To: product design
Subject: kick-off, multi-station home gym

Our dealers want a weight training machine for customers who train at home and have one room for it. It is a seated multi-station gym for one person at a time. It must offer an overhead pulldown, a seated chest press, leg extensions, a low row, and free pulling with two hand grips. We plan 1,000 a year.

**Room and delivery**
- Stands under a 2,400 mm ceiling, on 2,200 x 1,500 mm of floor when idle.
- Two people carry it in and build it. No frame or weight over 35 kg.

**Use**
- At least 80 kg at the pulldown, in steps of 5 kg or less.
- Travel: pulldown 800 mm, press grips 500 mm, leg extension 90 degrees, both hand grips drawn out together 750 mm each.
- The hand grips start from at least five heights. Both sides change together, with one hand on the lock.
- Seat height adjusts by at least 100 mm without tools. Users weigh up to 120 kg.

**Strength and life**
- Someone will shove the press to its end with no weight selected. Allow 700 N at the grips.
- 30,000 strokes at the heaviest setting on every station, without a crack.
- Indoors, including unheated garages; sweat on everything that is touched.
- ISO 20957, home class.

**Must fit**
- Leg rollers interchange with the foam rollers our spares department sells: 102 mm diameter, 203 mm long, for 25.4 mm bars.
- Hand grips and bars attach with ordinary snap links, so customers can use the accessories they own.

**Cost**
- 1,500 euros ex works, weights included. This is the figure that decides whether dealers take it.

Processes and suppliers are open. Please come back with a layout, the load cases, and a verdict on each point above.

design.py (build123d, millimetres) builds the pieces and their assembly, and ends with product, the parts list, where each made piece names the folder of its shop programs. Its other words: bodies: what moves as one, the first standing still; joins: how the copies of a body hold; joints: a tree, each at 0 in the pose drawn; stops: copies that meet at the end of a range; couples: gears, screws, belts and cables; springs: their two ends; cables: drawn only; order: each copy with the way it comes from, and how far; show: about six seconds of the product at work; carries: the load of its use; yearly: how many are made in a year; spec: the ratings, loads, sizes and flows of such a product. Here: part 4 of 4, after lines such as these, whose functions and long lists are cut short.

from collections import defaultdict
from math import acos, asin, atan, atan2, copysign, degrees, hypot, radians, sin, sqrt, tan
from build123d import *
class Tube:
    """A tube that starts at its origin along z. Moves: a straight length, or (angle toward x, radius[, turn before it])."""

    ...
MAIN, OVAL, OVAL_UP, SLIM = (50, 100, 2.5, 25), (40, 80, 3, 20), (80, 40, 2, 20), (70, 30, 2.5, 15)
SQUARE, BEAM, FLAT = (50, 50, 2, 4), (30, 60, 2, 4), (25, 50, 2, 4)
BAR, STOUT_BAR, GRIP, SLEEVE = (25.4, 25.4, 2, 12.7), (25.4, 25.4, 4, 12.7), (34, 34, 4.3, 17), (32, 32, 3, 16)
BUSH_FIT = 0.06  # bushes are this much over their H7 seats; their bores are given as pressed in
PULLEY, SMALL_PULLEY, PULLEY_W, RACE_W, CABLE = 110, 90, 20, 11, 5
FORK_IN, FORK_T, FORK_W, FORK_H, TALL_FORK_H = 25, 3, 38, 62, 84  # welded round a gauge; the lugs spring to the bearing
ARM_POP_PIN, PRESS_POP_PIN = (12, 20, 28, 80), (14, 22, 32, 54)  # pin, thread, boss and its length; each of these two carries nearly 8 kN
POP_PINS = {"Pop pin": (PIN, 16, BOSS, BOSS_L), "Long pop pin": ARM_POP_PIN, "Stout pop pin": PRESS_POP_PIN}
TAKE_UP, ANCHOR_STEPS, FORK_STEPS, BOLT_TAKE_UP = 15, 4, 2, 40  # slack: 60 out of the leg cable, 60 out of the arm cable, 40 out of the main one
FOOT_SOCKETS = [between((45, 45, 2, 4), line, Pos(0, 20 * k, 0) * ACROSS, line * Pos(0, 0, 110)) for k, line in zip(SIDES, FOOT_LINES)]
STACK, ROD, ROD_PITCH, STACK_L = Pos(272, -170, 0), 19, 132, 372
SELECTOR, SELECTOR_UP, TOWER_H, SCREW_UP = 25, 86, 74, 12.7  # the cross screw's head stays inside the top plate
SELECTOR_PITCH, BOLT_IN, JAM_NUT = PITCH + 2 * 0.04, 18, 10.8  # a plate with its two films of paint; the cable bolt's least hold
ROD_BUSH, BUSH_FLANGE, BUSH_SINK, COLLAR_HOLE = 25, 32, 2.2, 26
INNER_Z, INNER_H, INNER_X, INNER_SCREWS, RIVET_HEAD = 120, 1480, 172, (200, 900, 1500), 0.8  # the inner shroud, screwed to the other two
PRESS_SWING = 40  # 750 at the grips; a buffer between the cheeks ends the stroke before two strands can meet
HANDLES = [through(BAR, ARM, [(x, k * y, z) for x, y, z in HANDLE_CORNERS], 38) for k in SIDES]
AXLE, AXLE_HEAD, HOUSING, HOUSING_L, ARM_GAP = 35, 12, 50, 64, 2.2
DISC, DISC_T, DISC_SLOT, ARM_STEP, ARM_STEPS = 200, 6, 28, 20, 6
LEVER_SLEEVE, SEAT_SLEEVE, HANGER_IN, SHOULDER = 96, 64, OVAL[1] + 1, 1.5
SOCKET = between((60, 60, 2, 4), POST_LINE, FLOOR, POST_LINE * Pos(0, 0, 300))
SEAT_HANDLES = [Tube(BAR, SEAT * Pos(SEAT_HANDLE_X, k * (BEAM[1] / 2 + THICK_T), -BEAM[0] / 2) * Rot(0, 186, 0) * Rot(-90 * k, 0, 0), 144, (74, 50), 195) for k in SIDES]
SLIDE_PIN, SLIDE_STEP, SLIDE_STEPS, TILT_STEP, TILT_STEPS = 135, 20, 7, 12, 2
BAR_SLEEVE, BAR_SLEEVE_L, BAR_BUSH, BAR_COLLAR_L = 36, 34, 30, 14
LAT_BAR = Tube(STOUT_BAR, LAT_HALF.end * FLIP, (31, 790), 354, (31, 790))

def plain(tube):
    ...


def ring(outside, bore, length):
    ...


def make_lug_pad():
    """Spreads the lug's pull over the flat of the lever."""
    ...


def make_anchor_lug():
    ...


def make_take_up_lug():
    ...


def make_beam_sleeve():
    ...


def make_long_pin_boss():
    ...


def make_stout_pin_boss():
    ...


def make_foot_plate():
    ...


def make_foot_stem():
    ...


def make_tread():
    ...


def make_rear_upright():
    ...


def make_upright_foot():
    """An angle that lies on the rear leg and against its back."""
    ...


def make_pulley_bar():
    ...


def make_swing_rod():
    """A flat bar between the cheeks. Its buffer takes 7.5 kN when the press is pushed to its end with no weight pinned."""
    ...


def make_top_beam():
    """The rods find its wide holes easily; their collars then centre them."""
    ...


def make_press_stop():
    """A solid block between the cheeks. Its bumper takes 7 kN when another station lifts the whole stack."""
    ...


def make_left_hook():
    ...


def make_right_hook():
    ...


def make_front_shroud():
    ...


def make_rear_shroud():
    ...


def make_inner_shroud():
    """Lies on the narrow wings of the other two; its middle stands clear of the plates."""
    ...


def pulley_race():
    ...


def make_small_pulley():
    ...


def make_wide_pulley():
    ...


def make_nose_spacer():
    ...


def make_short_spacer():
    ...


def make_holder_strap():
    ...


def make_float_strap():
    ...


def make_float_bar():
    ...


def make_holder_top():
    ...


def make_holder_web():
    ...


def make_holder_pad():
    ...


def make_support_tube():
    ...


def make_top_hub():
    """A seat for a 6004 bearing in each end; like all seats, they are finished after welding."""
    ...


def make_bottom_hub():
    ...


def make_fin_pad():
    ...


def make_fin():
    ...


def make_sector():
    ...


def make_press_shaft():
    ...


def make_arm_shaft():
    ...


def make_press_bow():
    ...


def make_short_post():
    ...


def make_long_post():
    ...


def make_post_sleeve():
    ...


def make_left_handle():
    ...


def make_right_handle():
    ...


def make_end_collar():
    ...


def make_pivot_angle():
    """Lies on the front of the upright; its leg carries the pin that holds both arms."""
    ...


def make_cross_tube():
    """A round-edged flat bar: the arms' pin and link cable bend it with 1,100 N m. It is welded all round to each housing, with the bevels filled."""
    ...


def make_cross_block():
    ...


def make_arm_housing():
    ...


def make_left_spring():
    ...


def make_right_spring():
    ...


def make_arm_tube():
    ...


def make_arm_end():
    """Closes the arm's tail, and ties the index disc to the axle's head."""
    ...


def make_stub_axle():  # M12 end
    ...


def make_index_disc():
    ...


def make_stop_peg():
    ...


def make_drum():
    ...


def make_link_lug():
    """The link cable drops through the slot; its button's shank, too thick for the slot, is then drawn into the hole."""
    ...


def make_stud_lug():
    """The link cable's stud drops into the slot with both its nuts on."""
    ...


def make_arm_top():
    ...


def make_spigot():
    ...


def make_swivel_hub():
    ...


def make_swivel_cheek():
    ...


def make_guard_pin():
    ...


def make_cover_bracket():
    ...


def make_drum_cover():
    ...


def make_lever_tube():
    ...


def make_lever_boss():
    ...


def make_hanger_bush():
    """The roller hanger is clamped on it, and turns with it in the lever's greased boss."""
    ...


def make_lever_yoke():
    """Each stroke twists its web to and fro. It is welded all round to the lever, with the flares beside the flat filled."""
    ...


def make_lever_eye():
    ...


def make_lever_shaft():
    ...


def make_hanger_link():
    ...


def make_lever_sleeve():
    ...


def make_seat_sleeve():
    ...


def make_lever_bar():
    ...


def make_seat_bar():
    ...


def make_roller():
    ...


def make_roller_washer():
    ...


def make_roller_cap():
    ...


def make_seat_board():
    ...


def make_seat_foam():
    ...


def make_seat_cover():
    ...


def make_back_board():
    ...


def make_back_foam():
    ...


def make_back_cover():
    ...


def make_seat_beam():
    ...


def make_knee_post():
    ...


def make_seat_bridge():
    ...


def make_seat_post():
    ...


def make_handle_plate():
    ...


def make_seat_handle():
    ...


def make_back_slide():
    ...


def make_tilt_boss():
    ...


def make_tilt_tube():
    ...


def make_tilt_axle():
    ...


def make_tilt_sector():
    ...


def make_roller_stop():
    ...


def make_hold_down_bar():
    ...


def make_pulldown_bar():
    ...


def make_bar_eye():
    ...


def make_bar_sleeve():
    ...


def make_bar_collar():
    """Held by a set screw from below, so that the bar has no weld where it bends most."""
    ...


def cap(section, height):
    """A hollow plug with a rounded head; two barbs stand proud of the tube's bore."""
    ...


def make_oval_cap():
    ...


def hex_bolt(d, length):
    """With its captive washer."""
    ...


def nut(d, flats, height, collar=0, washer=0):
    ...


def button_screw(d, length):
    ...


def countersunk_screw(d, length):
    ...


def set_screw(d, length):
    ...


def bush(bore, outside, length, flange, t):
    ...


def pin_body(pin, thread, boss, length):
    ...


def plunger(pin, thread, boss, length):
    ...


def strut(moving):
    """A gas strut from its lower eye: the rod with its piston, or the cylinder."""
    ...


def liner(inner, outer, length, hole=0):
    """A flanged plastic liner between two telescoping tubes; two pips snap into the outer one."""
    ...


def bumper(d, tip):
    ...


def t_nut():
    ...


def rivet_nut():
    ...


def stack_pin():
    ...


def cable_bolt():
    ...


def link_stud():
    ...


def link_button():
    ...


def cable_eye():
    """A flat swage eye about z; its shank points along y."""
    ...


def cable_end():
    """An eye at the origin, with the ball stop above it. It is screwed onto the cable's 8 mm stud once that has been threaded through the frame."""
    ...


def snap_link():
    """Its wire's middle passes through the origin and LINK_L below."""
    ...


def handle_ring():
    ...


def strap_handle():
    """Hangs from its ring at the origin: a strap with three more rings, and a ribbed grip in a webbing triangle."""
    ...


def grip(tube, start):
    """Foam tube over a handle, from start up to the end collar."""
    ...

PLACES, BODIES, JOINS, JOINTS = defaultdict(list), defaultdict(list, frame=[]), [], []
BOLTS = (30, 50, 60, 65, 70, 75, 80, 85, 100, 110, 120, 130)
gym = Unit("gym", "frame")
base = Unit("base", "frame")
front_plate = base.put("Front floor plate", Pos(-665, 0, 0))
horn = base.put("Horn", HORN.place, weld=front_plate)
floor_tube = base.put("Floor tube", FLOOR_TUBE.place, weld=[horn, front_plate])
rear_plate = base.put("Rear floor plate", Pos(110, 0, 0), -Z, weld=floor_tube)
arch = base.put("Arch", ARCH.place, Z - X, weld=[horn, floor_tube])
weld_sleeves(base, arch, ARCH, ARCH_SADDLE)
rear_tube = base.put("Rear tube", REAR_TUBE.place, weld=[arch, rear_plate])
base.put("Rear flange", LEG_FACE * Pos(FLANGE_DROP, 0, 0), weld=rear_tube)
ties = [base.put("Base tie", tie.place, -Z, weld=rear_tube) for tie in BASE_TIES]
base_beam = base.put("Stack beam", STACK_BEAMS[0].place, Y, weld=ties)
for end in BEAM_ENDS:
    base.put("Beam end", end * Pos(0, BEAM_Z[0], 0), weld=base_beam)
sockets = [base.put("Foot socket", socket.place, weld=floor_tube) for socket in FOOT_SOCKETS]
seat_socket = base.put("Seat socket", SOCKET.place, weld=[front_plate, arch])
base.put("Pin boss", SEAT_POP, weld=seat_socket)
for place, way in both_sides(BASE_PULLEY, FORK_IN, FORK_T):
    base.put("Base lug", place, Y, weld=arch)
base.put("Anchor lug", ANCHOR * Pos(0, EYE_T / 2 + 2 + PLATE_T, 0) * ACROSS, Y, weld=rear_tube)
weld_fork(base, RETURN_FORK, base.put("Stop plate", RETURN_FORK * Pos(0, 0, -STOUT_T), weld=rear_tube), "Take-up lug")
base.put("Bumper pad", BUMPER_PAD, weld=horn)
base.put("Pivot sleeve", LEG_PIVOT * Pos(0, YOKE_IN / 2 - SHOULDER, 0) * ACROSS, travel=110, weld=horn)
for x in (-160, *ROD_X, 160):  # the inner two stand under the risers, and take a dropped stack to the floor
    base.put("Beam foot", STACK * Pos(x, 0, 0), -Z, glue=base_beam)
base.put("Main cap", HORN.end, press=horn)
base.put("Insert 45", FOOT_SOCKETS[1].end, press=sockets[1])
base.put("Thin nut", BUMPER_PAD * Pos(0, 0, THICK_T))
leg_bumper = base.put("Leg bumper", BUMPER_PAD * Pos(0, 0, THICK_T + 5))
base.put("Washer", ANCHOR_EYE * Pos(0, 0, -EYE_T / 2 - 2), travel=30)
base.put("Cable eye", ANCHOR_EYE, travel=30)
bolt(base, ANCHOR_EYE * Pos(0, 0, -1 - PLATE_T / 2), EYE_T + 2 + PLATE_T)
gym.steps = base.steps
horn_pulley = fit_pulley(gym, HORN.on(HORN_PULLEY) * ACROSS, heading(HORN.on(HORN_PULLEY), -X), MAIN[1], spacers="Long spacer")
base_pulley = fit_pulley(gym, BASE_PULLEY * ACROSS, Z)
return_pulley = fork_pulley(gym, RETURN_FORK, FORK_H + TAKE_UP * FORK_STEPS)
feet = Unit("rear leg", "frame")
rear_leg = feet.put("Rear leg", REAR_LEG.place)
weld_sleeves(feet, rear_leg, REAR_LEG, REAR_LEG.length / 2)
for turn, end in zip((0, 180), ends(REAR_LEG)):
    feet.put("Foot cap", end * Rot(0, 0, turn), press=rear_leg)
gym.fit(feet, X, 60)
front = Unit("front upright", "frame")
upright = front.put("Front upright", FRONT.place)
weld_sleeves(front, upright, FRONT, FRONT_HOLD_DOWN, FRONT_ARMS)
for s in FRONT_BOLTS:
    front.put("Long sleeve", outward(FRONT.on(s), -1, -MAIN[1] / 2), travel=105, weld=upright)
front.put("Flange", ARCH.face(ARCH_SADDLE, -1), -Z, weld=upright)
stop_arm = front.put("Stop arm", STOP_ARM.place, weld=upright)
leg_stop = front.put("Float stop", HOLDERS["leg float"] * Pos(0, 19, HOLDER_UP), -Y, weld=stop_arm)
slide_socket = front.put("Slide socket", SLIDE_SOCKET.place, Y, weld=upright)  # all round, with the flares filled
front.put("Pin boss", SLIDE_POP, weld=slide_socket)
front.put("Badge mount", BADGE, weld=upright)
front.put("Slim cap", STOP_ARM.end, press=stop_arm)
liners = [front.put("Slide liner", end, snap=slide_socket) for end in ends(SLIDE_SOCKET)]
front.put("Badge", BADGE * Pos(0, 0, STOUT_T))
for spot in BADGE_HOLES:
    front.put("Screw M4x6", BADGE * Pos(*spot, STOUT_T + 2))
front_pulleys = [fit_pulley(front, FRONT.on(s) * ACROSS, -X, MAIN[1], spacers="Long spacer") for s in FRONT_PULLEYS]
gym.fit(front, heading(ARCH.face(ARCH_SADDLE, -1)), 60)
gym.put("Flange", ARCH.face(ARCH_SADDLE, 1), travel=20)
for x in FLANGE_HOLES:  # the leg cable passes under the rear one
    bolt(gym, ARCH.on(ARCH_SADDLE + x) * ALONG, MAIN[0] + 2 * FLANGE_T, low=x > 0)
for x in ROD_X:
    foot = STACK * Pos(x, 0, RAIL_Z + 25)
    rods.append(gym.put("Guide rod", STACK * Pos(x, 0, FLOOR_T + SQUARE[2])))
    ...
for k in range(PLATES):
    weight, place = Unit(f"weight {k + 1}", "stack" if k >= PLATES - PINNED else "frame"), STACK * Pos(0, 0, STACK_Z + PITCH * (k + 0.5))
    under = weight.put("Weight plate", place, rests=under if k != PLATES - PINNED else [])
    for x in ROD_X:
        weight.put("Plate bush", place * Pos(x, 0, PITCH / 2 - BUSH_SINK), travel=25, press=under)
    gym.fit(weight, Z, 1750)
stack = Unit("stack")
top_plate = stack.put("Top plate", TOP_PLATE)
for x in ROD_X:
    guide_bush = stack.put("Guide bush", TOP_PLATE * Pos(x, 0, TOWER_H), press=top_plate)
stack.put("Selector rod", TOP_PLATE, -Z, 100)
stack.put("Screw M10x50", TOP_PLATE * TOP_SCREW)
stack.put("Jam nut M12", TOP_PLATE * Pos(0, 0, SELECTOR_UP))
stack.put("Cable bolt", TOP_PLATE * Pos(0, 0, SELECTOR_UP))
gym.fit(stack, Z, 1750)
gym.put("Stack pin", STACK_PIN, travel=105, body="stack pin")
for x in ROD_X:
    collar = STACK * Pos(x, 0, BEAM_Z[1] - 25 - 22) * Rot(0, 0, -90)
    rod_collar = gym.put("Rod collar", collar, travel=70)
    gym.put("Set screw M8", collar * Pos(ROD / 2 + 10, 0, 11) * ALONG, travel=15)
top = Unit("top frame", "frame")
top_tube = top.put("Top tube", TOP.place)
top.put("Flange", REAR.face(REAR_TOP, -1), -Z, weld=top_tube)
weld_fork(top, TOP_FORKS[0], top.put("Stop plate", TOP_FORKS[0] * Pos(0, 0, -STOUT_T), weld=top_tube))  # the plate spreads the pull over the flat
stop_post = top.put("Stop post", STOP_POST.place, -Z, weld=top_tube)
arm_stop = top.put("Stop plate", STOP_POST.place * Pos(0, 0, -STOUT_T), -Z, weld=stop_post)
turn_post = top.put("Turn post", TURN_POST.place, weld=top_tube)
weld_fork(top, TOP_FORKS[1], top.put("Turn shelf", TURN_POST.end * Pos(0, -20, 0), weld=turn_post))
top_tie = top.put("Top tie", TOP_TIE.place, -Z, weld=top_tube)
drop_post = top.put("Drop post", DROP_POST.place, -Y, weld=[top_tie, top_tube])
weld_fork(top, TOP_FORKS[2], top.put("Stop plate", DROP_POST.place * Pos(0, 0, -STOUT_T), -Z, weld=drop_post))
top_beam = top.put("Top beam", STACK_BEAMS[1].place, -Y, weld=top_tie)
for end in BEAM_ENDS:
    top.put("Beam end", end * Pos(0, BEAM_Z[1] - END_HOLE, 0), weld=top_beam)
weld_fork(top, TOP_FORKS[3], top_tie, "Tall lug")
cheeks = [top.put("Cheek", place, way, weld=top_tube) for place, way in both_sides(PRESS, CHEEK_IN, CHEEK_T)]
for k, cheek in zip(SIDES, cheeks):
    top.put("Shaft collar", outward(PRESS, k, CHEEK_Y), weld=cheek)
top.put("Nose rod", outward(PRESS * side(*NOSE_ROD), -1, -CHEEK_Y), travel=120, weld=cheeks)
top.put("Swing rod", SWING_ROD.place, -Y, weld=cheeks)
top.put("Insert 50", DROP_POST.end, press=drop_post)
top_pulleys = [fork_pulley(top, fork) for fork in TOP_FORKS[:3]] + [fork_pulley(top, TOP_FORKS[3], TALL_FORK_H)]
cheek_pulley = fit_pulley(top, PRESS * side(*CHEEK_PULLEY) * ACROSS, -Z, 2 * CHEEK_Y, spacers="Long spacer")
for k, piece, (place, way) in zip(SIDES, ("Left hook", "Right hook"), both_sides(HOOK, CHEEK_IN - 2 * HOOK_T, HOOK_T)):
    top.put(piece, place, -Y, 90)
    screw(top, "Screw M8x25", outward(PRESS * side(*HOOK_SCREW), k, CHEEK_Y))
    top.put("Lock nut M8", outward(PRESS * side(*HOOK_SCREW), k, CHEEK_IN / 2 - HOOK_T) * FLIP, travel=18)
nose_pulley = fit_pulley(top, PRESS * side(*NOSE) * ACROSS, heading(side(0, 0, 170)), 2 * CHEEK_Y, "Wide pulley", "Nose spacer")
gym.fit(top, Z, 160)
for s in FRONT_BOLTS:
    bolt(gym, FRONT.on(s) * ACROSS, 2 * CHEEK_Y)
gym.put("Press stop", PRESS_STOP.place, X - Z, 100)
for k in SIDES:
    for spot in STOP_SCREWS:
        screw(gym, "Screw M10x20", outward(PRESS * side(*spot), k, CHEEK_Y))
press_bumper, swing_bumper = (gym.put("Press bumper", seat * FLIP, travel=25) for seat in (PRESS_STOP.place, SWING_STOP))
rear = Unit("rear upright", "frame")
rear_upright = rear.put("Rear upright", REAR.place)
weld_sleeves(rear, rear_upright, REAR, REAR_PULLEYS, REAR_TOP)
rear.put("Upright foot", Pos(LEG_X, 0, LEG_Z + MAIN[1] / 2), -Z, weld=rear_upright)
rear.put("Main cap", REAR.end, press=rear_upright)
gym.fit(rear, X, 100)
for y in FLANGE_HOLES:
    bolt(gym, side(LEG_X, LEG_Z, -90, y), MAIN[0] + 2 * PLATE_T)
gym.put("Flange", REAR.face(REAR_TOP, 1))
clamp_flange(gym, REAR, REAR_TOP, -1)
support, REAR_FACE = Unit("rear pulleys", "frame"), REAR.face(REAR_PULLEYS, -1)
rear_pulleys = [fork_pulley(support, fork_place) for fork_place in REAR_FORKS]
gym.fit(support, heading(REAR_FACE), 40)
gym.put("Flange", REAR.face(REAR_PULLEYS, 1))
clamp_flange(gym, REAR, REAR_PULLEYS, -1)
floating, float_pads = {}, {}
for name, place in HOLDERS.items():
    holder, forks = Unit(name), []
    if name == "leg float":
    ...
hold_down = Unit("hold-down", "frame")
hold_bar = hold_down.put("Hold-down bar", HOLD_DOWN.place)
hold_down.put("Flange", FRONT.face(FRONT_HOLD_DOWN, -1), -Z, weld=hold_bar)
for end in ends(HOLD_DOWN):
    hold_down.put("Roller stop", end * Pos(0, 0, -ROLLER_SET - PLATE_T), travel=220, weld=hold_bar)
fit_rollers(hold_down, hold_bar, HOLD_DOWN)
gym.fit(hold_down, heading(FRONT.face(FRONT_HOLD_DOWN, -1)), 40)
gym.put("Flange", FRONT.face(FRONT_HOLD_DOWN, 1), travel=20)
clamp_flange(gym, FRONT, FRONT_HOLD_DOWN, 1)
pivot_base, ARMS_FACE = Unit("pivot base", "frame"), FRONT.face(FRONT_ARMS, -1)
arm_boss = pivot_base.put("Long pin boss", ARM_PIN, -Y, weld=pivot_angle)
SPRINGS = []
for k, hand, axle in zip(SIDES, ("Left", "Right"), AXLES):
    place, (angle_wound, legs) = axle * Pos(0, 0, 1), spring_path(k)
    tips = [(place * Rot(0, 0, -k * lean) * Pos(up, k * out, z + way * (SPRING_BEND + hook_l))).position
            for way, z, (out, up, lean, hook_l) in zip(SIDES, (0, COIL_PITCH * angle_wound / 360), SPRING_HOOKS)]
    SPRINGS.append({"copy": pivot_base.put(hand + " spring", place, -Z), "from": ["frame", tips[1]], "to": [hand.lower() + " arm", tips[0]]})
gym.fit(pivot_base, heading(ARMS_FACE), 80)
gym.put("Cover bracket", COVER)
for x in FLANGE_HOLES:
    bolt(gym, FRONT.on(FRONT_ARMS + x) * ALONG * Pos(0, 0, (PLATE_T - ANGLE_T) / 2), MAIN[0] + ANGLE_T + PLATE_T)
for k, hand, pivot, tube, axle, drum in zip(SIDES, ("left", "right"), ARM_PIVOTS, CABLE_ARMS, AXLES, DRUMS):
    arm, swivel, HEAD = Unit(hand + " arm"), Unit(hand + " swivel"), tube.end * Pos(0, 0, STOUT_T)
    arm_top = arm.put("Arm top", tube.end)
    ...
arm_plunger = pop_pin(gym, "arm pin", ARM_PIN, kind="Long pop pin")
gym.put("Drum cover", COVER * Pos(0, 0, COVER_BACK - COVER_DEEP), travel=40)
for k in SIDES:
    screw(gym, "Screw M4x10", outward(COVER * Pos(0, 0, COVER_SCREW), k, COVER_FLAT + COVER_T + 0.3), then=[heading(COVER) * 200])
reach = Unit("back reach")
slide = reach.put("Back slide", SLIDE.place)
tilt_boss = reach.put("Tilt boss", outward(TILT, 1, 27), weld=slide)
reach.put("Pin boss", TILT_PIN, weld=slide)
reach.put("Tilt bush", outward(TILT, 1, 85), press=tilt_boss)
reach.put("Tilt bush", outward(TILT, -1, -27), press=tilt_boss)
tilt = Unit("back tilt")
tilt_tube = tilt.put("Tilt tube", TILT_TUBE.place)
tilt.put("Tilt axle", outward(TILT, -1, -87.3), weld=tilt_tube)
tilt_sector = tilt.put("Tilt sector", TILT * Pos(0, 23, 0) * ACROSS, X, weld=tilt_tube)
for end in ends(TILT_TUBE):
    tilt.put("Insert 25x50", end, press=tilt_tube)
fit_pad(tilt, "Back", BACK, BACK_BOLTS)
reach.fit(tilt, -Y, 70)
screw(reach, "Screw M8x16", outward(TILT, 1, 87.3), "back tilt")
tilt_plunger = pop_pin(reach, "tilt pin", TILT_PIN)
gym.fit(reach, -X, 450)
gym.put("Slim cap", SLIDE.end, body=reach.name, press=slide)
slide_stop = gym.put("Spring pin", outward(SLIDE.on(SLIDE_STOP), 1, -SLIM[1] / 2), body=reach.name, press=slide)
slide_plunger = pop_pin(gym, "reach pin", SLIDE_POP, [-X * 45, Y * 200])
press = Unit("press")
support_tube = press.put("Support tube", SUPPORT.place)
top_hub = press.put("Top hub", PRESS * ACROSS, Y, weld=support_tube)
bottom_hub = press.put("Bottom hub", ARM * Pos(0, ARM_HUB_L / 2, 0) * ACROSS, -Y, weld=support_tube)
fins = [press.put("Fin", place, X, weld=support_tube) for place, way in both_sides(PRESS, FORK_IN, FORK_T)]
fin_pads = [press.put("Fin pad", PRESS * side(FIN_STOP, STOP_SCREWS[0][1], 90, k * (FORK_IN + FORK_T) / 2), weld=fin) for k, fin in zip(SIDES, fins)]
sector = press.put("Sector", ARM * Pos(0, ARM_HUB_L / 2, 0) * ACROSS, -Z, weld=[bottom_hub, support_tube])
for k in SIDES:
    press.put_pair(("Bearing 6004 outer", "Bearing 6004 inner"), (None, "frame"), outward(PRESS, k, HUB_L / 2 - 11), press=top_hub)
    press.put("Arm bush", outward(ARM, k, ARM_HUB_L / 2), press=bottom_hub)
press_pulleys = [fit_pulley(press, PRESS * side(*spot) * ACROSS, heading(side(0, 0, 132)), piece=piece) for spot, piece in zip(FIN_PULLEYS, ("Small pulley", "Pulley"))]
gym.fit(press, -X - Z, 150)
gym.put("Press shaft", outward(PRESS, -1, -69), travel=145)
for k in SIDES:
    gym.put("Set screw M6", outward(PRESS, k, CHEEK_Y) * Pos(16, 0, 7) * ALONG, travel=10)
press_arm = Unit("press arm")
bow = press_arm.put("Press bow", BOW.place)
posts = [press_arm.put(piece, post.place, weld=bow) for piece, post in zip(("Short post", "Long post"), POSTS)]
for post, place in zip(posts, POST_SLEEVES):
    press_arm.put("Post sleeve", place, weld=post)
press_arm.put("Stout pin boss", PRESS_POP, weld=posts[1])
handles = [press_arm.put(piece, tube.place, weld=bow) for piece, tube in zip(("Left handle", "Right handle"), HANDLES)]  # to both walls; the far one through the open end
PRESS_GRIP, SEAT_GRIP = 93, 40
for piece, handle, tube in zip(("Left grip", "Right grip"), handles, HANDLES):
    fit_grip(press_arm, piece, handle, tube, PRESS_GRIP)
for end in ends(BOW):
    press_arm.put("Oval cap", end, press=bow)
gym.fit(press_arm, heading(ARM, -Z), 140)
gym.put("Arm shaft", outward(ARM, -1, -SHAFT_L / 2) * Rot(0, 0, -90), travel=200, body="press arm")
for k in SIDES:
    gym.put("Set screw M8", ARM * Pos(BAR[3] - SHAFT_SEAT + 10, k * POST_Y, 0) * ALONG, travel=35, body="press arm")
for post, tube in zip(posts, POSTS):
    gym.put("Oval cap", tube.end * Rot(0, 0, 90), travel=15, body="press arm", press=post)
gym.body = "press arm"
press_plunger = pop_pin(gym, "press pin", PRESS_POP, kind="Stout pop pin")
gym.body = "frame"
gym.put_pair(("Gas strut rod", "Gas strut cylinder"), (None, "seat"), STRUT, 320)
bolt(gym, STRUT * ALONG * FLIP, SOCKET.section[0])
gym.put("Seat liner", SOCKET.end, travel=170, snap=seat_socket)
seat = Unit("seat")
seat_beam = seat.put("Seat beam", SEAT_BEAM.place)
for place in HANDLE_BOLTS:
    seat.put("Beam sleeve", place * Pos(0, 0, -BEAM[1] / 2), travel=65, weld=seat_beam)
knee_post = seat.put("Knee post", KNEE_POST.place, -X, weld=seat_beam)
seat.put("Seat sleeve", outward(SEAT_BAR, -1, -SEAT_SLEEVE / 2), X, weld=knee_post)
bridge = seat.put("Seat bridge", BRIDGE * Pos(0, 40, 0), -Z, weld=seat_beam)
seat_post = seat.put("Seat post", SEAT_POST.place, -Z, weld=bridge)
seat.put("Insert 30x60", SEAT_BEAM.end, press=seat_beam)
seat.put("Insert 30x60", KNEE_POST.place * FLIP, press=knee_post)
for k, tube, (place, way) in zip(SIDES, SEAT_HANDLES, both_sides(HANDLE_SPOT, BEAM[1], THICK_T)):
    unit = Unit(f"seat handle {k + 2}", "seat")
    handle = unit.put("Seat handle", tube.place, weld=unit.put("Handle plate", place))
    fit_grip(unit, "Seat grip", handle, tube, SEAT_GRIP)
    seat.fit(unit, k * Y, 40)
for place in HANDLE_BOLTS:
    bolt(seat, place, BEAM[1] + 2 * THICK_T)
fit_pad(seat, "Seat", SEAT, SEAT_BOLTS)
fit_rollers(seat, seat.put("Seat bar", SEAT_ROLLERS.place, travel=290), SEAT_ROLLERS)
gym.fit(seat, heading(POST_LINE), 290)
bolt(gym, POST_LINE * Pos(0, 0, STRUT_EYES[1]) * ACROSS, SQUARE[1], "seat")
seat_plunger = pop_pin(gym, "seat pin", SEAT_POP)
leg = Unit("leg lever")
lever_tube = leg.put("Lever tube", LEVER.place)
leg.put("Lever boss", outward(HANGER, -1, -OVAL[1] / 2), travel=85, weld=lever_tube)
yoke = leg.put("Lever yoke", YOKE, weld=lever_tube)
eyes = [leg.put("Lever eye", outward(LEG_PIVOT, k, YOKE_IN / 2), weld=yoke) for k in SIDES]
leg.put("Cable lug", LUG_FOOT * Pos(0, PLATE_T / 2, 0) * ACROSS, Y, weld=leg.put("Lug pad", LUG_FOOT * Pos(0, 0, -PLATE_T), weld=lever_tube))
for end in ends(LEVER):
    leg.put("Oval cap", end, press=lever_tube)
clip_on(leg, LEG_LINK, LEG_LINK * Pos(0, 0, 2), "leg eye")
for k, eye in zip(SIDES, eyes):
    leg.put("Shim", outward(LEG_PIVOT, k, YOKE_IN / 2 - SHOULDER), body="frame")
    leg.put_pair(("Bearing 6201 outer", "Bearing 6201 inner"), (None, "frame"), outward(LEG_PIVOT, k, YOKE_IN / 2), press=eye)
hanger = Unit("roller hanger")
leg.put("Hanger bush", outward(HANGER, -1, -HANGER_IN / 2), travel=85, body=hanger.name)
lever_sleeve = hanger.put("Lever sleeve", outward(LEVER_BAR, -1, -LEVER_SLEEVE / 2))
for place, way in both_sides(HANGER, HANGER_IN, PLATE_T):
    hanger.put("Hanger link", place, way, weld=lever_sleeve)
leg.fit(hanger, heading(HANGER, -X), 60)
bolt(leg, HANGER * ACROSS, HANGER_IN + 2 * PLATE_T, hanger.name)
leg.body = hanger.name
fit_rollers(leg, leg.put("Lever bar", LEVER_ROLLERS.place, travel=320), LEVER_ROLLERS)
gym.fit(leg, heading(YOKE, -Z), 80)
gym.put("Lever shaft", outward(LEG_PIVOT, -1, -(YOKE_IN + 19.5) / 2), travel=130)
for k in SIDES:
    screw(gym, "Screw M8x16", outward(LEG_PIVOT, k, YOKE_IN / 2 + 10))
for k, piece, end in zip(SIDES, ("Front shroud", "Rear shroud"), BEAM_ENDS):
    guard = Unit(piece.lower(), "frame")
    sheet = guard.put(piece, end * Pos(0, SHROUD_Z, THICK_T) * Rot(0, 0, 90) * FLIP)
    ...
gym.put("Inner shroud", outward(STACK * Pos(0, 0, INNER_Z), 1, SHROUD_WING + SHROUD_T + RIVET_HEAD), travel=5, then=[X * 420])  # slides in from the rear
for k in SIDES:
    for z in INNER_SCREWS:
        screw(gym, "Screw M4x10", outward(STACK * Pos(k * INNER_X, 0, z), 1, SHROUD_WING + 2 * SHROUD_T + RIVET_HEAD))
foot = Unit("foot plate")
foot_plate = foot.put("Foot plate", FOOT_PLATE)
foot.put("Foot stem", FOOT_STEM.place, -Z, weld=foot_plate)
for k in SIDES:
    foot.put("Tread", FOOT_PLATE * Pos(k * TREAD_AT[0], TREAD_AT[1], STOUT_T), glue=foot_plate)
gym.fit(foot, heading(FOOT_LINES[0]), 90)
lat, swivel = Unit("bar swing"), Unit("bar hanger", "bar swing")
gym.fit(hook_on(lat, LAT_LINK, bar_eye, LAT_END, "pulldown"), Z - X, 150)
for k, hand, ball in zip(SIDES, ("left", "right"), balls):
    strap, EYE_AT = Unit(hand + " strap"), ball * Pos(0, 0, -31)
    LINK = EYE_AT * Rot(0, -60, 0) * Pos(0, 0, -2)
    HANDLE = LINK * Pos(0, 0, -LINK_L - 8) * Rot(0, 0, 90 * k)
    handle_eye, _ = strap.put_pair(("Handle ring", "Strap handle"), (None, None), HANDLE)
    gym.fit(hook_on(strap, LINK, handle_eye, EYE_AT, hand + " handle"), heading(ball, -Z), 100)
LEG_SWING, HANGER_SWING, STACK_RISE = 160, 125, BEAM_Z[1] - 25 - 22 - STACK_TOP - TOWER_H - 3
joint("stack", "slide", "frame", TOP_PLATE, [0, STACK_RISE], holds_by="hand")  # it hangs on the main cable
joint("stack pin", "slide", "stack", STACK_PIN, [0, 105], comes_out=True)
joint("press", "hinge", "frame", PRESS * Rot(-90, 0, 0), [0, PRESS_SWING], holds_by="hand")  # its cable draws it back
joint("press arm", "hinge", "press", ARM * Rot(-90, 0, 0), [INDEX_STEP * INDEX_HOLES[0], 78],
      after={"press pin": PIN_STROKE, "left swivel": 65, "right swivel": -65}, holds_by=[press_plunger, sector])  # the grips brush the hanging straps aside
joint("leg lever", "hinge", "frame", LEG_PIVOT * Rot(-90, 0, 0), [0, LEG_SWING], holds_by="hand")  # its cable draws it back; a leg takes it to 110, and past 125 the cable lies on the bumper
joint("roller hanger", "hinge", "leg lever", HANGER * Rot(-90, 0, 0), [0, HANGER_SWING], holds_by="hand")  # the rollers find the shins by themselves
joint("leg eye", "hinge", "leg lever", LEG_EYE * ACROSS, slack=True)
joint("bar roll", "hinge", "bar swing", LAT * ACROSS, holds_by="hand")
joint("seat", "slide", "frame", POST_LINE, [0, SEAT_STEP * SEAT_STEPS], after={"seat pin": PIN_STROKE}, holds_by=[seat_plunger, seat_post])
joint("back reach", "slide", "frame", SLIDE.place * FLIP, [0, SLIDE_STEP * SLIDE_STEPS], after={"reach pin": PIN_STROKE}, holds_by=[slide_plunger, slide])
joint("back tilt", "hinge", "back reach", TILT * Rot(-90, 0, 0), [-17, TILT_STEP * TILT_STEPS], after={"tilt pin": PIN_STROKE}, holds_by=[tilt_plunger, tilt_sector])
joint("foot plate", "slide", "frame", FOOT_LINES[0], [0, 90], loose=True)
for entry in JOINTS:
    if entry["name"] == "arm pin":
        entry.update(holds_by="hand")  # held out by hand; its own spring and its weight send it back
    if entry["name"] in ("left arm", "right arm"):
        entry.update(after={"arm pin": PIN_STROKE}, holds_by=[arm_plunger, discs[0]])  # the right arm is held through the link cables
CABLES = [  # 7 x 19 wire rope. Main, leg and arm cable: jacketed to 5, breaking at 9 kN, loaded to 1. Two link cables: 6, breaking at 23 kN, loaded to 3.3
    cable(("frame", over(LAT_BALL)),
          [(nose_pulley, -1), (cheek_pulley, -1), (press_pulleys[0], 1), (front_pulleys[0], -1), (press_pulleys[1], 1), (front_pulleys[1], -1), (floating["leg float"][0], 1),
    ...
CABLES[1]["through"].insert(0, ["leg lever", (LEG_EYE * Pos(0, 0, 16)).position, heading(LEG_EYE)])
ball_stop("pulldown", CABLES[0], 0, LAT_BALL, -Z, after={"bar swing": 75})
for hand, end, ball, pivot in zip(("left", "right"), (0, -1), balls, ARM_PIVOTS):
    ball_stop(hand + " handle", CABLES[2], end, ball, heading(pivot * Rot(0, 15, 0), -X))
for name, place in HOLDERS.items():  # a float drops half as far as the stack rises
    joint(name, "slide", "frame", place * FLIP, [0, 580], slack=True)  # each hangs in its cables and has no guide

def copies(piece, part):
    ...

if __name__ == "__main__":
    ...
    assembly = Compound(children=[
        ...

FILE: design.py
        *copies("Left hook", make_left_hook()),  # Left hook
        *copies("Right hook", make_right_hook()),  # Right hook
        *copies("Wide pulley", make_wide_pulley()),  # Wide pulley
        *copies("Nose spacer", make_nose_spacer()),  # Nose spacer
        *copies("Press stop", make_press_stop()),  # Press stop

        *copies("Rear upright", make_rear_upright()),  # Rear upright
        *copies("Upright foot", make_upright_foot()),  # Upright foot
        *copies("Pulley bar", make_pulley_bar()),  # Pulley bar
        *copies("Holder web", make_holder_web()),  # Holder web
        *copies("Holder strap", make_holder_strap()),  # Holder strap
        *copies("Holder top", make_holder_top()),  # Holder top
        *copies("Holder pad", make_holder_pad()),  # Holder pad
        *copies("Hold-down bar", make_hold_down_bar()),  # Hold-down bar
        *copies("Roller stop", make_roller_stop()),  # Roller stop
        *copies("Roller washer", make_roller_washer()),  # Roller washer
        *copies("Roller", make_roller()),  # Roller
        *copies("Roller cap", make_roller_cap()),  # Roller cap
        *copies("Pivot angle", make_pivot_angle()),  # Pivot angle

        *copies("Cross tube", make_cross_tube()),  # Cross tube

        *copies("Arm housing", make_arm_housing()),  # Arm housing
        *copies("Long pin boss", make_long_pin_boss()),  # Long pin boss
        *copies("Cover bracket", make_cover_bracket()),  # Cover bracket
        *copies("Arm top", make_arm_top()),  # Arm top
        *copies("Spigot", make_spigot()),  # Spigot
        *copies("Arm tube", make_arm_tube()),  # Arm tube
        *copies("Stub axle", make_stub_axle()),  # Stub axle
        *copies("Arm end", make_arm_end()),  # Arm end
        *copies("Index disc", make_index_disc()),  # Index disc
        *copies("Drum", make_drum()),  # Drum
        *copies("Link lug", make_link_lug()),  # Link lug
        *copies("Stud lug", make_stud_lug()),  # Stud lug
        *copies("Small pulley", make_small_pulley()),  # Small pulley
        *copies("Short spacer", make_short_spacer()),  # Short spacer
        *copies("Swivel hub", make_swivel_hub()),  # Swivel hub
        *copies("Swivel cheek", make_swivel_cheek()),  # Swivel cheek
        *copies("Guard pin", make_guard_pin()),  # Guard pin
        *copies("Drum cover", make_drum_cover()),  # Drum cover
        *copies("Back slide", make_back_slide()),  # Back slide
        *copies("Tilt boss", make_tilt_boss()),  # Tilt boss
        *copies("Tilt tube", make_tilt_tube()),  # Tilt tube
        *copies("Tilt axle", make_tilt_axle()),  # Tilt axle
        *copies("Tilt sector", make_tilt_sector()),  # Tilt sector
        *copies("Back board", make_back_board()),  # Back board
        *copies("Back foam", make_back_foam()),  # Back foam
        *copies("Back cover", make_back_cover()),  # Back cover
        *copies("Support tube", make_support_tube()),  # Support tube
        *copies("Top hub", make_top_hub()),  # Top hub
        *copies("Bottom hub", make_bottom_hub()),  # Bottom hub
        *copies("Fin", make_fin()),  # Fin
        *copies("Fin pad", make_fin_pad()),  # Fin pad
        *copies("Sector", make_sector()),  # Sector
        *copies("Press shaft", make_press_shaft()),  # Press shaft
        *copies("Press bow", make_press_bow()),  # Press bow
        *copies("Short post", make_short_post()),  # Short post
        *copies("Long post", make_long_post()),  # Long post
        *copies("Post sleeve", make_post_sleeve()),  # Post sleeve
        *copies("Left handle", make_left_handle()),  # Left handle
        *copies("Right handle", make_right_handle()),  # Right handle
        *copies("End collar", make_end_collar()),  # End collar
        *copies("Oval cap", make_oval_cap()),  # Oval cap
        *copies("Arm shaft", make_arm_shaft()),  # Arm shaft
        *copies("Seat beam", make_seat_beam()),  # Seat beam
        *copies("Beam sleeve", make_beam_sleeve()),  # Beam sleeve
        *copies("Knee post", make_knee_post()),  # Knee post
        *copies("Seat sleeve", make_seat_sleeve()),  # Seat sleeve
        *copies("Seat bridge", make_seat_bridge()),  # Seat bridge
        *copies("Seat post", make_seat_post()),  # Seat post
        *copies("Handle plate", make_handle_plate()),  # Handle plate
        *copies("Seat handle", make_seat_handle()),  # Seat handle
        *copies("Seat board", make_seat_board()),  # Seat board
        *copies("Seat foam", make_seat_foam()),  # Seat foam
        *copies("Seat cover", make_seat_cover()),  # Seat cover
        *copies("Seat bar", make_seat_bar()),  # Seat bar
        *copies("Lever tube", make_lever_tube()),  # Lever tube
        *copies("Lever boss", make_lever_boss()),  # Lever boss
        *copies("Lever yoke", make_lever_yoke()),  # Lever yoke
        *copies("Lever eye", make_lever_eye()),  # Lever eye
        *copies("Hanger bush", make_hanger_bush()),  # Hanger bush
        *copies("Lever sleeve", make_lever_sleeve()),  # Lever sleeve
        *copies("Hanger link", make_hanger_link()),  # Hanger link
        *copies("Lever bar", make_lever_bar()),  # Lever bar
        *copies("Lever shaft", make_lever_shaft()),  # Lever shaft
        *copies("Front shroud", make_front_shroud()),  # Front shroud
        *copies("Rear shroud", make_rear_shroud()),  # Rear shroud
        *copies("Inner shroud", make_inner_shroud()),  # Inner shroud
        *copies("Foot plate", make_foot_plate()),  # Foot plate
        *copies("Foot stem", make_foot_stem()),  # Foot stem
        *copies("Tread", make_tread()),  # Tread
        *copies("Pulldown bar", make_pulldown_bar()),  # Pulldown bar
        *copies("Bar eye", make_bar_eye()),  # Bar eye
        *copies("Bar collar", make_bar_collar()),  # Bar collar
        *copies("Bar sleeve", make_bar_sleeve()),  # Bar sleeve
        *copies("Anchor lug", make_anchor_lug()),  # Anchor lug
        *copies("Take-up lug", make_take_up_lug()),  # Take-up lug
        *copies("Lug pad", make_lug_pad()),  # Lug pad
        *copies("Top beam", make_top_beam()),  # Top beam
        *copies("Swing rod", make_swing_rod()),  # Swing rod
        *copies("Float bar", make_float_bar()),  # Float bar
        *copies("Float strap", make_float_strap()),  # Float strap
        *copies("Cross block", make_cross_block()),  # Cross block
        *copies("Left spring", make_left_spring()),  # Left spring
        *copies("Right spring", make_right_spring()),  # Right spring
        *copies("Stop peg", make_stop_peg()),  # Stop peg
        *copies("Stout pin boss", make_stout_pin_boss()),  # Stout pin boss
        *copies("Washer", ring(27, 10.5, 2)),  # Washer
        *copies("Washer M4", ring(9, 4.3, 0.8)),  # Washer M4
        *copies("Washer M8", ring(16, 8.4, 1.6)),  # Washer M8
        *copies("Shim", ring(18, 12.1, SHOULDER)),  # Shim
        *copies("Washer M12", ring(44, 13.5, 4)),  # Washer M12
        *copies("Lock nut", nut(10, 16, 10.4, 3, washer=27)),  # Lock nut
        *copies("Lock nut M8", nut(8, 13, 6.8, 2.4)),  # Lock nut M8
        *copies("Lock nut M12", nut(12, 18, 10.8, 3.6)),  # Lock nut M12
        *copies("Thin nut", nut(10, 16, 5)),  # Thin nut
        *copies("Jam nut M12", nut(12, 18, 10.8)),  # Jam nut M12
        *copies("Bolt M10x30", hex_bolt(10, 30)),  # Bolt M10x30
        *copies("Bolt M10x50", hex_bolt(10, 50)),  # Bolt M10x50
        *copies("Bolt M10x60", hex_bolt(10, 60)),  # Bolt M10x60
        *copies("Bolt M10x65", hex_bolt(10, 65)),  # Bolt M10x65
        *copies("Bolt M10x70", hex_bolt(10, 70)),  # Bolt M10x70
        *copies("Bolt M10x75", hex_bolt(10, 75)),  # Bolt M10x75
        *copies("Bolt M10x80", hex_bolt(10, 80)),  # Bolt M10x80
        *copies("Bolt M10x85", hex_bolt(10, 85)),  # Bolt M10x85
        *copies("Bolt M10x100", hex_bolt(10, 100)),  # Bolt M10x100
        *copies("Bolt M10x110", hex_bolt(10, 110)),  # Bolt M10x110
        *copies("Bolt M10x120", hex_bolt(10, 120)),  # Bolt M10x120
        *copies("Bolt M10x130", hex_bolt(10, 130)),  # Bolt M10x130
        *copies("Bolt M8x20", hex_bolt(8, 20)),  # Bolt M8x20
        *copies("Screw M4x6", button_screw(4, 6)),  # Screw M4x6
        *copies("Screw M4x10", button_screw(4, 10)),  # Screw M4x10
        *copies("Screw M6x10", button_screw(6, 10)),  # Screw M6x10
        *copies("Screw M8x16", button_screw(8, 16)),  # Screw M8x16
        *copies("Screw M8x25", button_screw(8, 25)),  # Screw M8x25
        *copies("Screw M10x16", button_screw(10, 16)),  # Screw M10x16
        *copies("Screw M10x20", button_screw(10, 20)),  # Screw M10x20
        *copies("Screw M10x50", countersunk_screw(10, 50)),  # Screw M10x50
        *copies("Spring pin", ring(8.04, 5, 36)),  # Spring pin
        *copies("Set screw M5", set_screw(5, 5)),  # Set screw M5
        *copies("Set screw M6", set_screw(6, 6)),  # Set screw M6
        *copies("Set screw M8", set_screw(8, 10)),  # Set screw M8
        *copies("Pulley bearing outer", pulley_race()),  # Pulley bearing outer
        *copies("Pulley bearing inner", Pos(0, 0, -RACE_W / 2) * ring(19.4, 15, RACE_W)),  # Pulley bearing inner
        *copies("Pulley sleeve", bush(10.05, 14.98, 5, 19, (FORK_IN - RACE_W) / 2)),  # Pulley sleeve
        *copies("Bearing 6004 outer", ring(42, 27.6, 12)),  # Bearing 6004 outer
        *copies("Bearing 6004 inner", ring(27, 20, 12)),  # Bearing 6004 inner
        *copies("Bearing 6201 outer", ring(32, 19, 10)),  # Bearing 6201 outer
        *copies("Bearing 6201 inner", ring(18.4, 12, 10)),  # Bearing 6201 inner
        *copies("Bearing 6805 outer", ring(37, 29.4, 7)),  # Bearing 6805 outer
        *copies("Bearing 6805 inner", ring(28.8, 25, 7)),  # Bearing 6805 inner
        *copies("Bearing 6904 outer", ring(37, 28.6, 9)),  # Bearing 6904 outer
        *copies("Bearing 6904 inner", ring(28, 20, 9)),  # Bearing 6904 inner
        *copies("Guide bush", bush(ROD + 0.4, ROD_BUSH + BUSH_FIT, 20, 34, 3)),  # Guide bush
        *copies("Plate bush", bush(ROD + 1, ROD_BUSH + BUSH_FIT, 17, BUSH_FLANGE - 1, 2)),  # Plate bush
        *copies("Bar bush", ring(BAR_BUSH + BUSH_FIT, 26, BAR_SLEEVE_L + 1)),  # Bar bush
        *copies("Arm bush", bush(25.46, 32 + BUSH_FIT, 25, 45, 2)),  # Arm bush
        *copies("Axle bush", bush(AXLE + 0.03, AXLE + 4 + BUSH_FIT, 24, 47, 2)),  # Axle bush
        *copies("Tilt bush", bush(12.06, 16 + BUSH_FIT, 16, 22, 2)),  # Tilt bush
        *copies("Pop pin body", pin_body(*POP_PINS["Pop pin"])),  # Pop pin body
        *copies("Pop pin plunger", plunger(*POP_PINS["Pop pin"])),  # Pop pin plunger
        *copies("Long pop pin body", pin_body(*ARM_POP_PIN)),  # Long pop pin body
        *copies("Long pop pin plunger", plunger(*ARM_POP_PIN)),  # Long pop pin plunger
        *copies("Stout pop pin body", pin_body(*PRESS_POP_PIN)),  # Stout pop pin body
        *copies("Stout pop pin plunger", plunger(*PRESS_POP_PIN)),  # Stout pop pin plunger
        *copies("Gas strut rod", strut(False)),  # Gas strut rod
        *copies("Gas strut cylinder", strut(True)),  # Gas strut cylinder
        *copies("Slide liner", liner(SLIM, OVAL_UP, 30)),  # Slide liner
        *copies("Seat liner", liner(SQUARE, SOCKET.section, 120, 35)),  # Seat liner
        *copies("Insert 25", cap(STOUT_BAR, 3)),  # Insert 25
        *copies("Insert 25x50", cap(FLAT, 4)),  # Insert 25x50
        *copies("Insert 30x60", cap(BEAM, 4)),  # Insert 30x60
        *copies("Insert 45", cap(FOOT_SOCKETS[1].section, 4)),  # Insert 45
        *copies("Insert 50", cap(SQUARE, 4)),  # Insert 50
        *copies("Leg bumper", bumper(38, 28)),  # Leg bumper
        *copies("Press bumper", bumper(50, 48)),  # Press bumper
        *copies("T-nut", t_nut()),  # T-nut
        *copies("Rivet nut", rivet_nut()),  # Rivet nut
        *copies("Stack pin", stack_pin()),  # Stack pin
        *copies("Cable bolt", cable_bolt()),  # Cable bolt
        *copies("Link stud", link_stud()),  # Link stud
        *copies("Link button", link_button()),  # Link button
        *copies("Cable eye", cable_eye()),  # Cable eye
        *copies("Cable end", cable_end()),  # Cable end
        *copies("End stud", ring(8, 0, 25)),  # End stud
        *copies("Snap link", snap_link()),  # Snap link
        *copies("Handle ring", handle_ring()),  # Handle ring
        *copies("Strap handle", strap_handle()),  # Strap handle
        *copies("Left grip", grip(HANDLES[0], PRESS_GRIP)),  # Left grip
        *copies("Right grip", grip(HANDLES[1], PRESS_GRIP)),  # Right grip
        *copies("Seat grip", grip(SEAT_HANDLES[0], SEAT_GRIP)),  # Seat grip
        *copies("Bar grip", plain(Tube(GRIP, Location(), LAT_BAR.moves[0]))),  # Bar grip
    ])

STEEL, PAINT = "mild steel S235", "light grey paint"
OTHER = {  # what isn't powder-coated mild steel
    (STEEL, "zinc steel"): ["Long spacer", "Nose spacer", "Short spacer", "Hanger bush", "Rod collar", "Selector rod"],
    (STEEL, "chrome"): ["End collar", "Left hook", "Right hook", "Bar eye", "Bar sleeve", "Bar collar"],
    ("spring steel", "zinc steel"): ["Left spring", "Right spring"],  # zinc flake
    ("steel C45", "chrome"): ["Guide rod"],
    ("hardened shaft steel", "chrome"): ["Press shaft", "Arm shaft", "Lever shaft"],
    ("structural steel S355", "chrome"): ["Pulldown bar"],
    ("structural steel S355", PAINT): ["Pivot angle", "Cross tube", "Stub axle", "Arm tube", "Index disc", "Spigot", "Sector", "Press bow", "Short post", "Long post", "Stop arm",
                                       "Nose rod", "Swing rod", "Tilt axle", "Hold-down bar", "Seat bridge", "Seat handle", "Handle plate", "Lever tube", "Support tube"],
    ("steel DC01", PAINT): ["Front shroud", "Rear shroud", "Inner shroud"],
    ("aluminium 5052-H32", "aluminium"): ["Badge"],
    ("cast iron", "dark grey paint"): ["Weight plate", "Top plate"],
    ("PA6-GF30", "black plastic"): ["Pulley", "Small pulley", "Wide pulley"],
    ("PA6", "black plastic"): ["Roller washer"],
    ("TPE", "black plastic"): ["Main cap", "Oval cap", "Slim cap", "Foot cap", "Roller cap"],
    ("ABS", "light grey plastic"): ["Drum cover"],
    ("rubber", "black rubber"): ["Rubber ring", "Tread", "Holder pad", "Beam foot"],
    ("foam", "dark grey foam"): ["Roller", "Seat foam", "Back foam"],
    ("fabric", "dark grey fabric"): ["Seat cover", "Back cover"],  # vinyl-coated cloth
    ("plywood", "plywood"): ["Seat board", "Back board"],
}


def unit_of(name, material, finish, *pieces, **more):
    return {piece: {"bought": name, "material": material, "finish": finish, **more} for piece in pieces}


def thread(male, d, pitch, start, end):
    return [{"male": male, "d": d, "pitch": pitch, "from": [0, 0, start], "to": [0, 0, end]}]


BOUGHT = {
    **{f"Bolt M{d}x{length}": {"bought": f"hexagon bolt M{d}x{length} 10.9 with captive washer", "material": "steel", "finish": "zinc steel", "threads": thread(True, d, pitch, -1, 2 - length)}
       for d, pitch, lengths in ((8, 1.25, [20]), (10, 1.5, BOLTS)) for length in lengths},
    **unit_of("nylon lock nut M10 with captive washer", "steel", "zinc steel", "Lock nut", threads=thread(False, 10, 1.5, 0, 13.4)),
    **{"Screw " + size: {"bought": "ISO7380 " + size, "finish": "zinc steel"} for size in ("M4x6", "M4x10", "M6x10", "M8x16", "M8x25", "M10x16", "M10x20")},
    **{piece: {"bought": name} for piece, name in {
        "Screw M10x50": "ISO10642 M10x50", "Set screw M5": "ISO4026 M5x5", "Set screw M6": "ISO4026 M6x6",
        "Set screw M8": "ISO4026 M8x10", "Lock nut M8": "ISO7040 M8", "Lock nut M12": "ISO7040 M12", "Thin nut": "ISO4035 M10", "Jam nut M12": "ISO4032 M12",
        "Washer M4": "ISO7089 M4", "Washer M8": "ISO7089 M8"}.items()},
    **{f"Bearing {n} {part}": {"bought": f"BEARING {n}"} for n in (6004, 6201, 6805) for part in ("outer", "inner")},
    **unit_of("ball bearing 6904, 20 x 37 x 9, 3.7 kN static", "steel", "steel", "Bearing 6904 outer", "Bearing 6904 inner"),
    **unit_of("washer 10.5 x 27 x 2", "steel", "zinc steel", "Washer"),
    **unit_of("washer DIN 440 13.5 x 44 x 4", "steel", "zinc steel", "Washer M12"),
    **unit_of("shim ring DIN 988 12 x 18 x 1.5", "steel", "steel", "Shim"),
    **unit_of("slotted spring pin ISO 8752 8 x 36", "spring steel", "blackened steel", "Spring pin"),
    **unit_of("ball bearing 6202, 15 x 35 x 11, 3.75 kN static", "steel", "steel", "Pulley bearing outer", "Pulley bearing inner"),
    **unit_of("flanged reducing sleeve 10 x 15 x 12", "steel", "zinc steel", "Pulley sleeve"),
    **unit_of("flanged sintered bush 1 in x 32 x 25", "sintered bronze", "bronze", "Arm bush"),
    **unit_of("flanged wrapped bronze bush 35 x 39 x 26, 120 MPa static", "phosphor bronze", "bronze", "Axle bush"),
    **unit_of("flanged weight-plate bush 20 x 25 x 17", "acetal (POM)", "black plastic", "Plate bush"),
    **unit_of("plain bush 26 x 30 x 35", "acetal (POM)", "black plastic", "Bar bush"),
    **unit_of("flanged sintered bush 12 x 16 x 16", "sintered bronze", "bronze", "Tilt bush"),
    **unit_of("flanged sintered guide-rod bush 19 x 25 x 20", "sintered bronze", "bronze", "Guide bush"),
    **{f"{kind} {part}": {"bought": f"spring-loaded pop pin M{d} x 1.5, body {length}, hardened pin {pin}, 30 N", "material": "steel", **more}
       for kind, (pin, d, _, length) in POP_PINS.items()
       for part, more in (("body", {"finish": "zinc steel", "threads": thread(True, d, 1.5, length, length - 14)}), ("plunger", {"finish": "black plastic"}))},
    **unit_of("gas spring 8/18, stroke 120, 150 N", "steel", "black paint", "Gas strut rod", "Gas strut cylinder"),
    **unit_of("telescopic tube liner 40 x 80 on 30 x 70", "PA6", "black plastic", "Slide liner"),
    **unit_of("telescopic tube liner 60 on 50", "PA6", "black plastic", "Seat liner"),

    **{piece: {"bought": "barbed TPE tube insert " + piece[7:], "material": "TPE", "finish": "black plastic"} for piece in PLACES if piece.startswith("Insert")},
    **unit_of("rubber buffer 38 x 25 with M10 x 20 stud, 1.5 kN", "rubber", "black rubber", "Leg bumper", threads=thread(True, 10, 1.5, 0, -20)),
    **unit_of("polyurethane buffer 50 x 25 with M10 x 20 stud, 12 kN", "TPU", "black rubber", "Press bumper", threads=thread(True, 10, 1.5, 0, -20)),
    **unit_of("T-nut M8 x 12", "steel", "zinc steel", "T-nut", threads=thread(False, 8, 1.25, 1.5, -12)),
    **unit_of("flat-head rivet nut M4 for 1.5 mm sheet", "steel", "zinc steel", "Rivet nut", threads=thread(False, 4, 0.7, RIVET_HEAD, -9)),
    **unit_of("magnetic weight stack pin 10 x 130 with coiled lanyard", "steel", "chrome", "Stack pin"),
    **unit_of("swivelling swage stud M12 for 5 mm wire rope", "steel", "zinc steel", "Cable bolt", threads=thread(True, 12, 1.75, JAM_NUT + BOLT_TAKE_UP, -BOLT_IN)),
    **unit_of("swage stud M10 for 6 mm wire rope", "steel", "zinc steel", "Link stud", threads=thread(True, 10, 1.5, 16, -16)),
    **unit_of("swage button stop for 6 mm wire rope", "steel", "zinc steel", "Link button"),
    **unit_of("flat swage eye 10.5 for 5 mm wire rope", "steel", "zinc steel", "Cable eye"),
    **unit_of("screw-on cable eye M8 with ball stop and locking patch", "steel", "black plastic", "Cable end", threads=thread(False, 8, 1.25, 20, 34)),
    **unit_of("swage stud M8 for 5 mm wire rope", "steel", "zinc steel", "End stud", threads=thread(True, 8, 1.25, 0, 14)),
    **unit_of("snap link 6 x 56, 120 kg working load", "steel", "zinc steel", "Snap link"),
    **unit_of("webbing strap handle with three rings", "fabric", "black fabric", "Strap handle"),
    **unit_of("webbing strap handle with three rings", "steel", "zinc steel", "Handle ring"),
    **unit_of("foam grip tube 34 x 25", "foam", "black foam", "Left grip", "Right grip", "Seat grip", "Bar grip"),
}
MADE = {piece: (STEEL, PAINT) for piece in PLACES if piece not in BOUGHT} | {piece: kind for kind, pieces in OTHER.items() for piece in pieces}
PIECES = {piece: {"folder": piece.lower().replace(" ", "_").replace("-", "_"), "material": material, "finish": finish} for piece, (material, finish) in MADE.items()} | BOUGHT
PIECES["Stub axle"]["threads"] = thread(True, 12, 1.75, HOUSING_L + ARM_GAP, HOUSING_L + ARM_GAP + 21)
PIECES["Selector rod"]["threads"] = thread(False, 12, 1.75, SELECTOR_UP, SELECTOR_UP - BOLT_IN - BOLT_TAKE_UP)

PRESS_PULL, LEG_PULL = 13.3, 6  # mm that the stack rises for a degree of the press and of the leg lever: the mean over a stroke

product = {
    "name": "Multi-station home gym",
    "yearly": 1000,
    "pieces": PIECES,
    "bodies": BODIES,
    "joins": JOINS,
    "joints": JOINTS,
    "stops": [{"joint": name, "at": at, "between": pair} for name, at, *pair in (
        ("press", 0, fin_pads[0], press_bumper), ("press", PRESS_SWING, support_tube, swing_bumper), ("left arm", 0, arm_pad, arm_boss), ("left arm", ARM_STEP * ARM_STEPS, stop_peg, arm_boss),
        ("leg lever", 0, lever_tube, leg_bumper), ("roller hanger", 0, lever_sleeve, lever_tube), ("stack", STACK_RISE, guide_bush, rod_collar),
        ("leg float", 0, float_pads["leg float"], leg_stop), ("arm float", 0, float_pads["arm float"], arm_stop),
        ("back reach", SLIDE_STEP * SLIDE_STEPS, slide_stop, liners[1]))],
    "couples": [
        {"follows": "leg float", "drive": "leg lever", "ratio": LEG_PULL / 2, "cable": True},
        {"follows": "right arm", "drive": "left arm", "ratio": 1, "cable": True},
    ],
    "springs": SPRINGS,
    "cables": CABLES,
    "order": gym.steps,
    "show": [
        {"move": {"press": 35, "stack": 35 * PRESS_PULL}, "seconds": 0.8}, {"move": {"press": 0, "stack": 0}, "seconds": 0.6},
        {"move": {"leg lever": 85, "roller hanger": 62, "leg eye": 108, "stack": 85 * LEG_PULL}, "seconds": 0.8},
        {"move": {"leg lever": 0, "roller hanger": 0, "leg eye": 0, "stack": 0}, "seconds": 0.6},
        {"move": {"left handle": 450, "right handle": 450, "arm float": 225, "stack": 450}, "seconds": 0.8},
        {"move": {"left handle": 0, "right handle": 0, "arm float": 0, "stack": 0}, "seconds": 0.6},
        {"move": {"bar swing": 75}, "seconds": 0.3}, {"move": {"pulldown": 150, "stack": 150}, "seconds": 0.3},
        {"move": {"pulldown": 700, "stack": 700, "bar swing": 0}, "seconds": 0.8}, {"move": {"pulldown": 170, "stack": 170}, "seconds": 0.7},
    ],
    "carries": [{"on": ["Seat cover-1"], "newtons": 1350}],
    "spec": {"size": [1900, 1250, 2100], "loads": [{"joint": "press", "newtons": 700}, {"joint": "leg lever", "newtons": 950}, {"on": "Wide pulley-1", "newtons": 990}]},
}
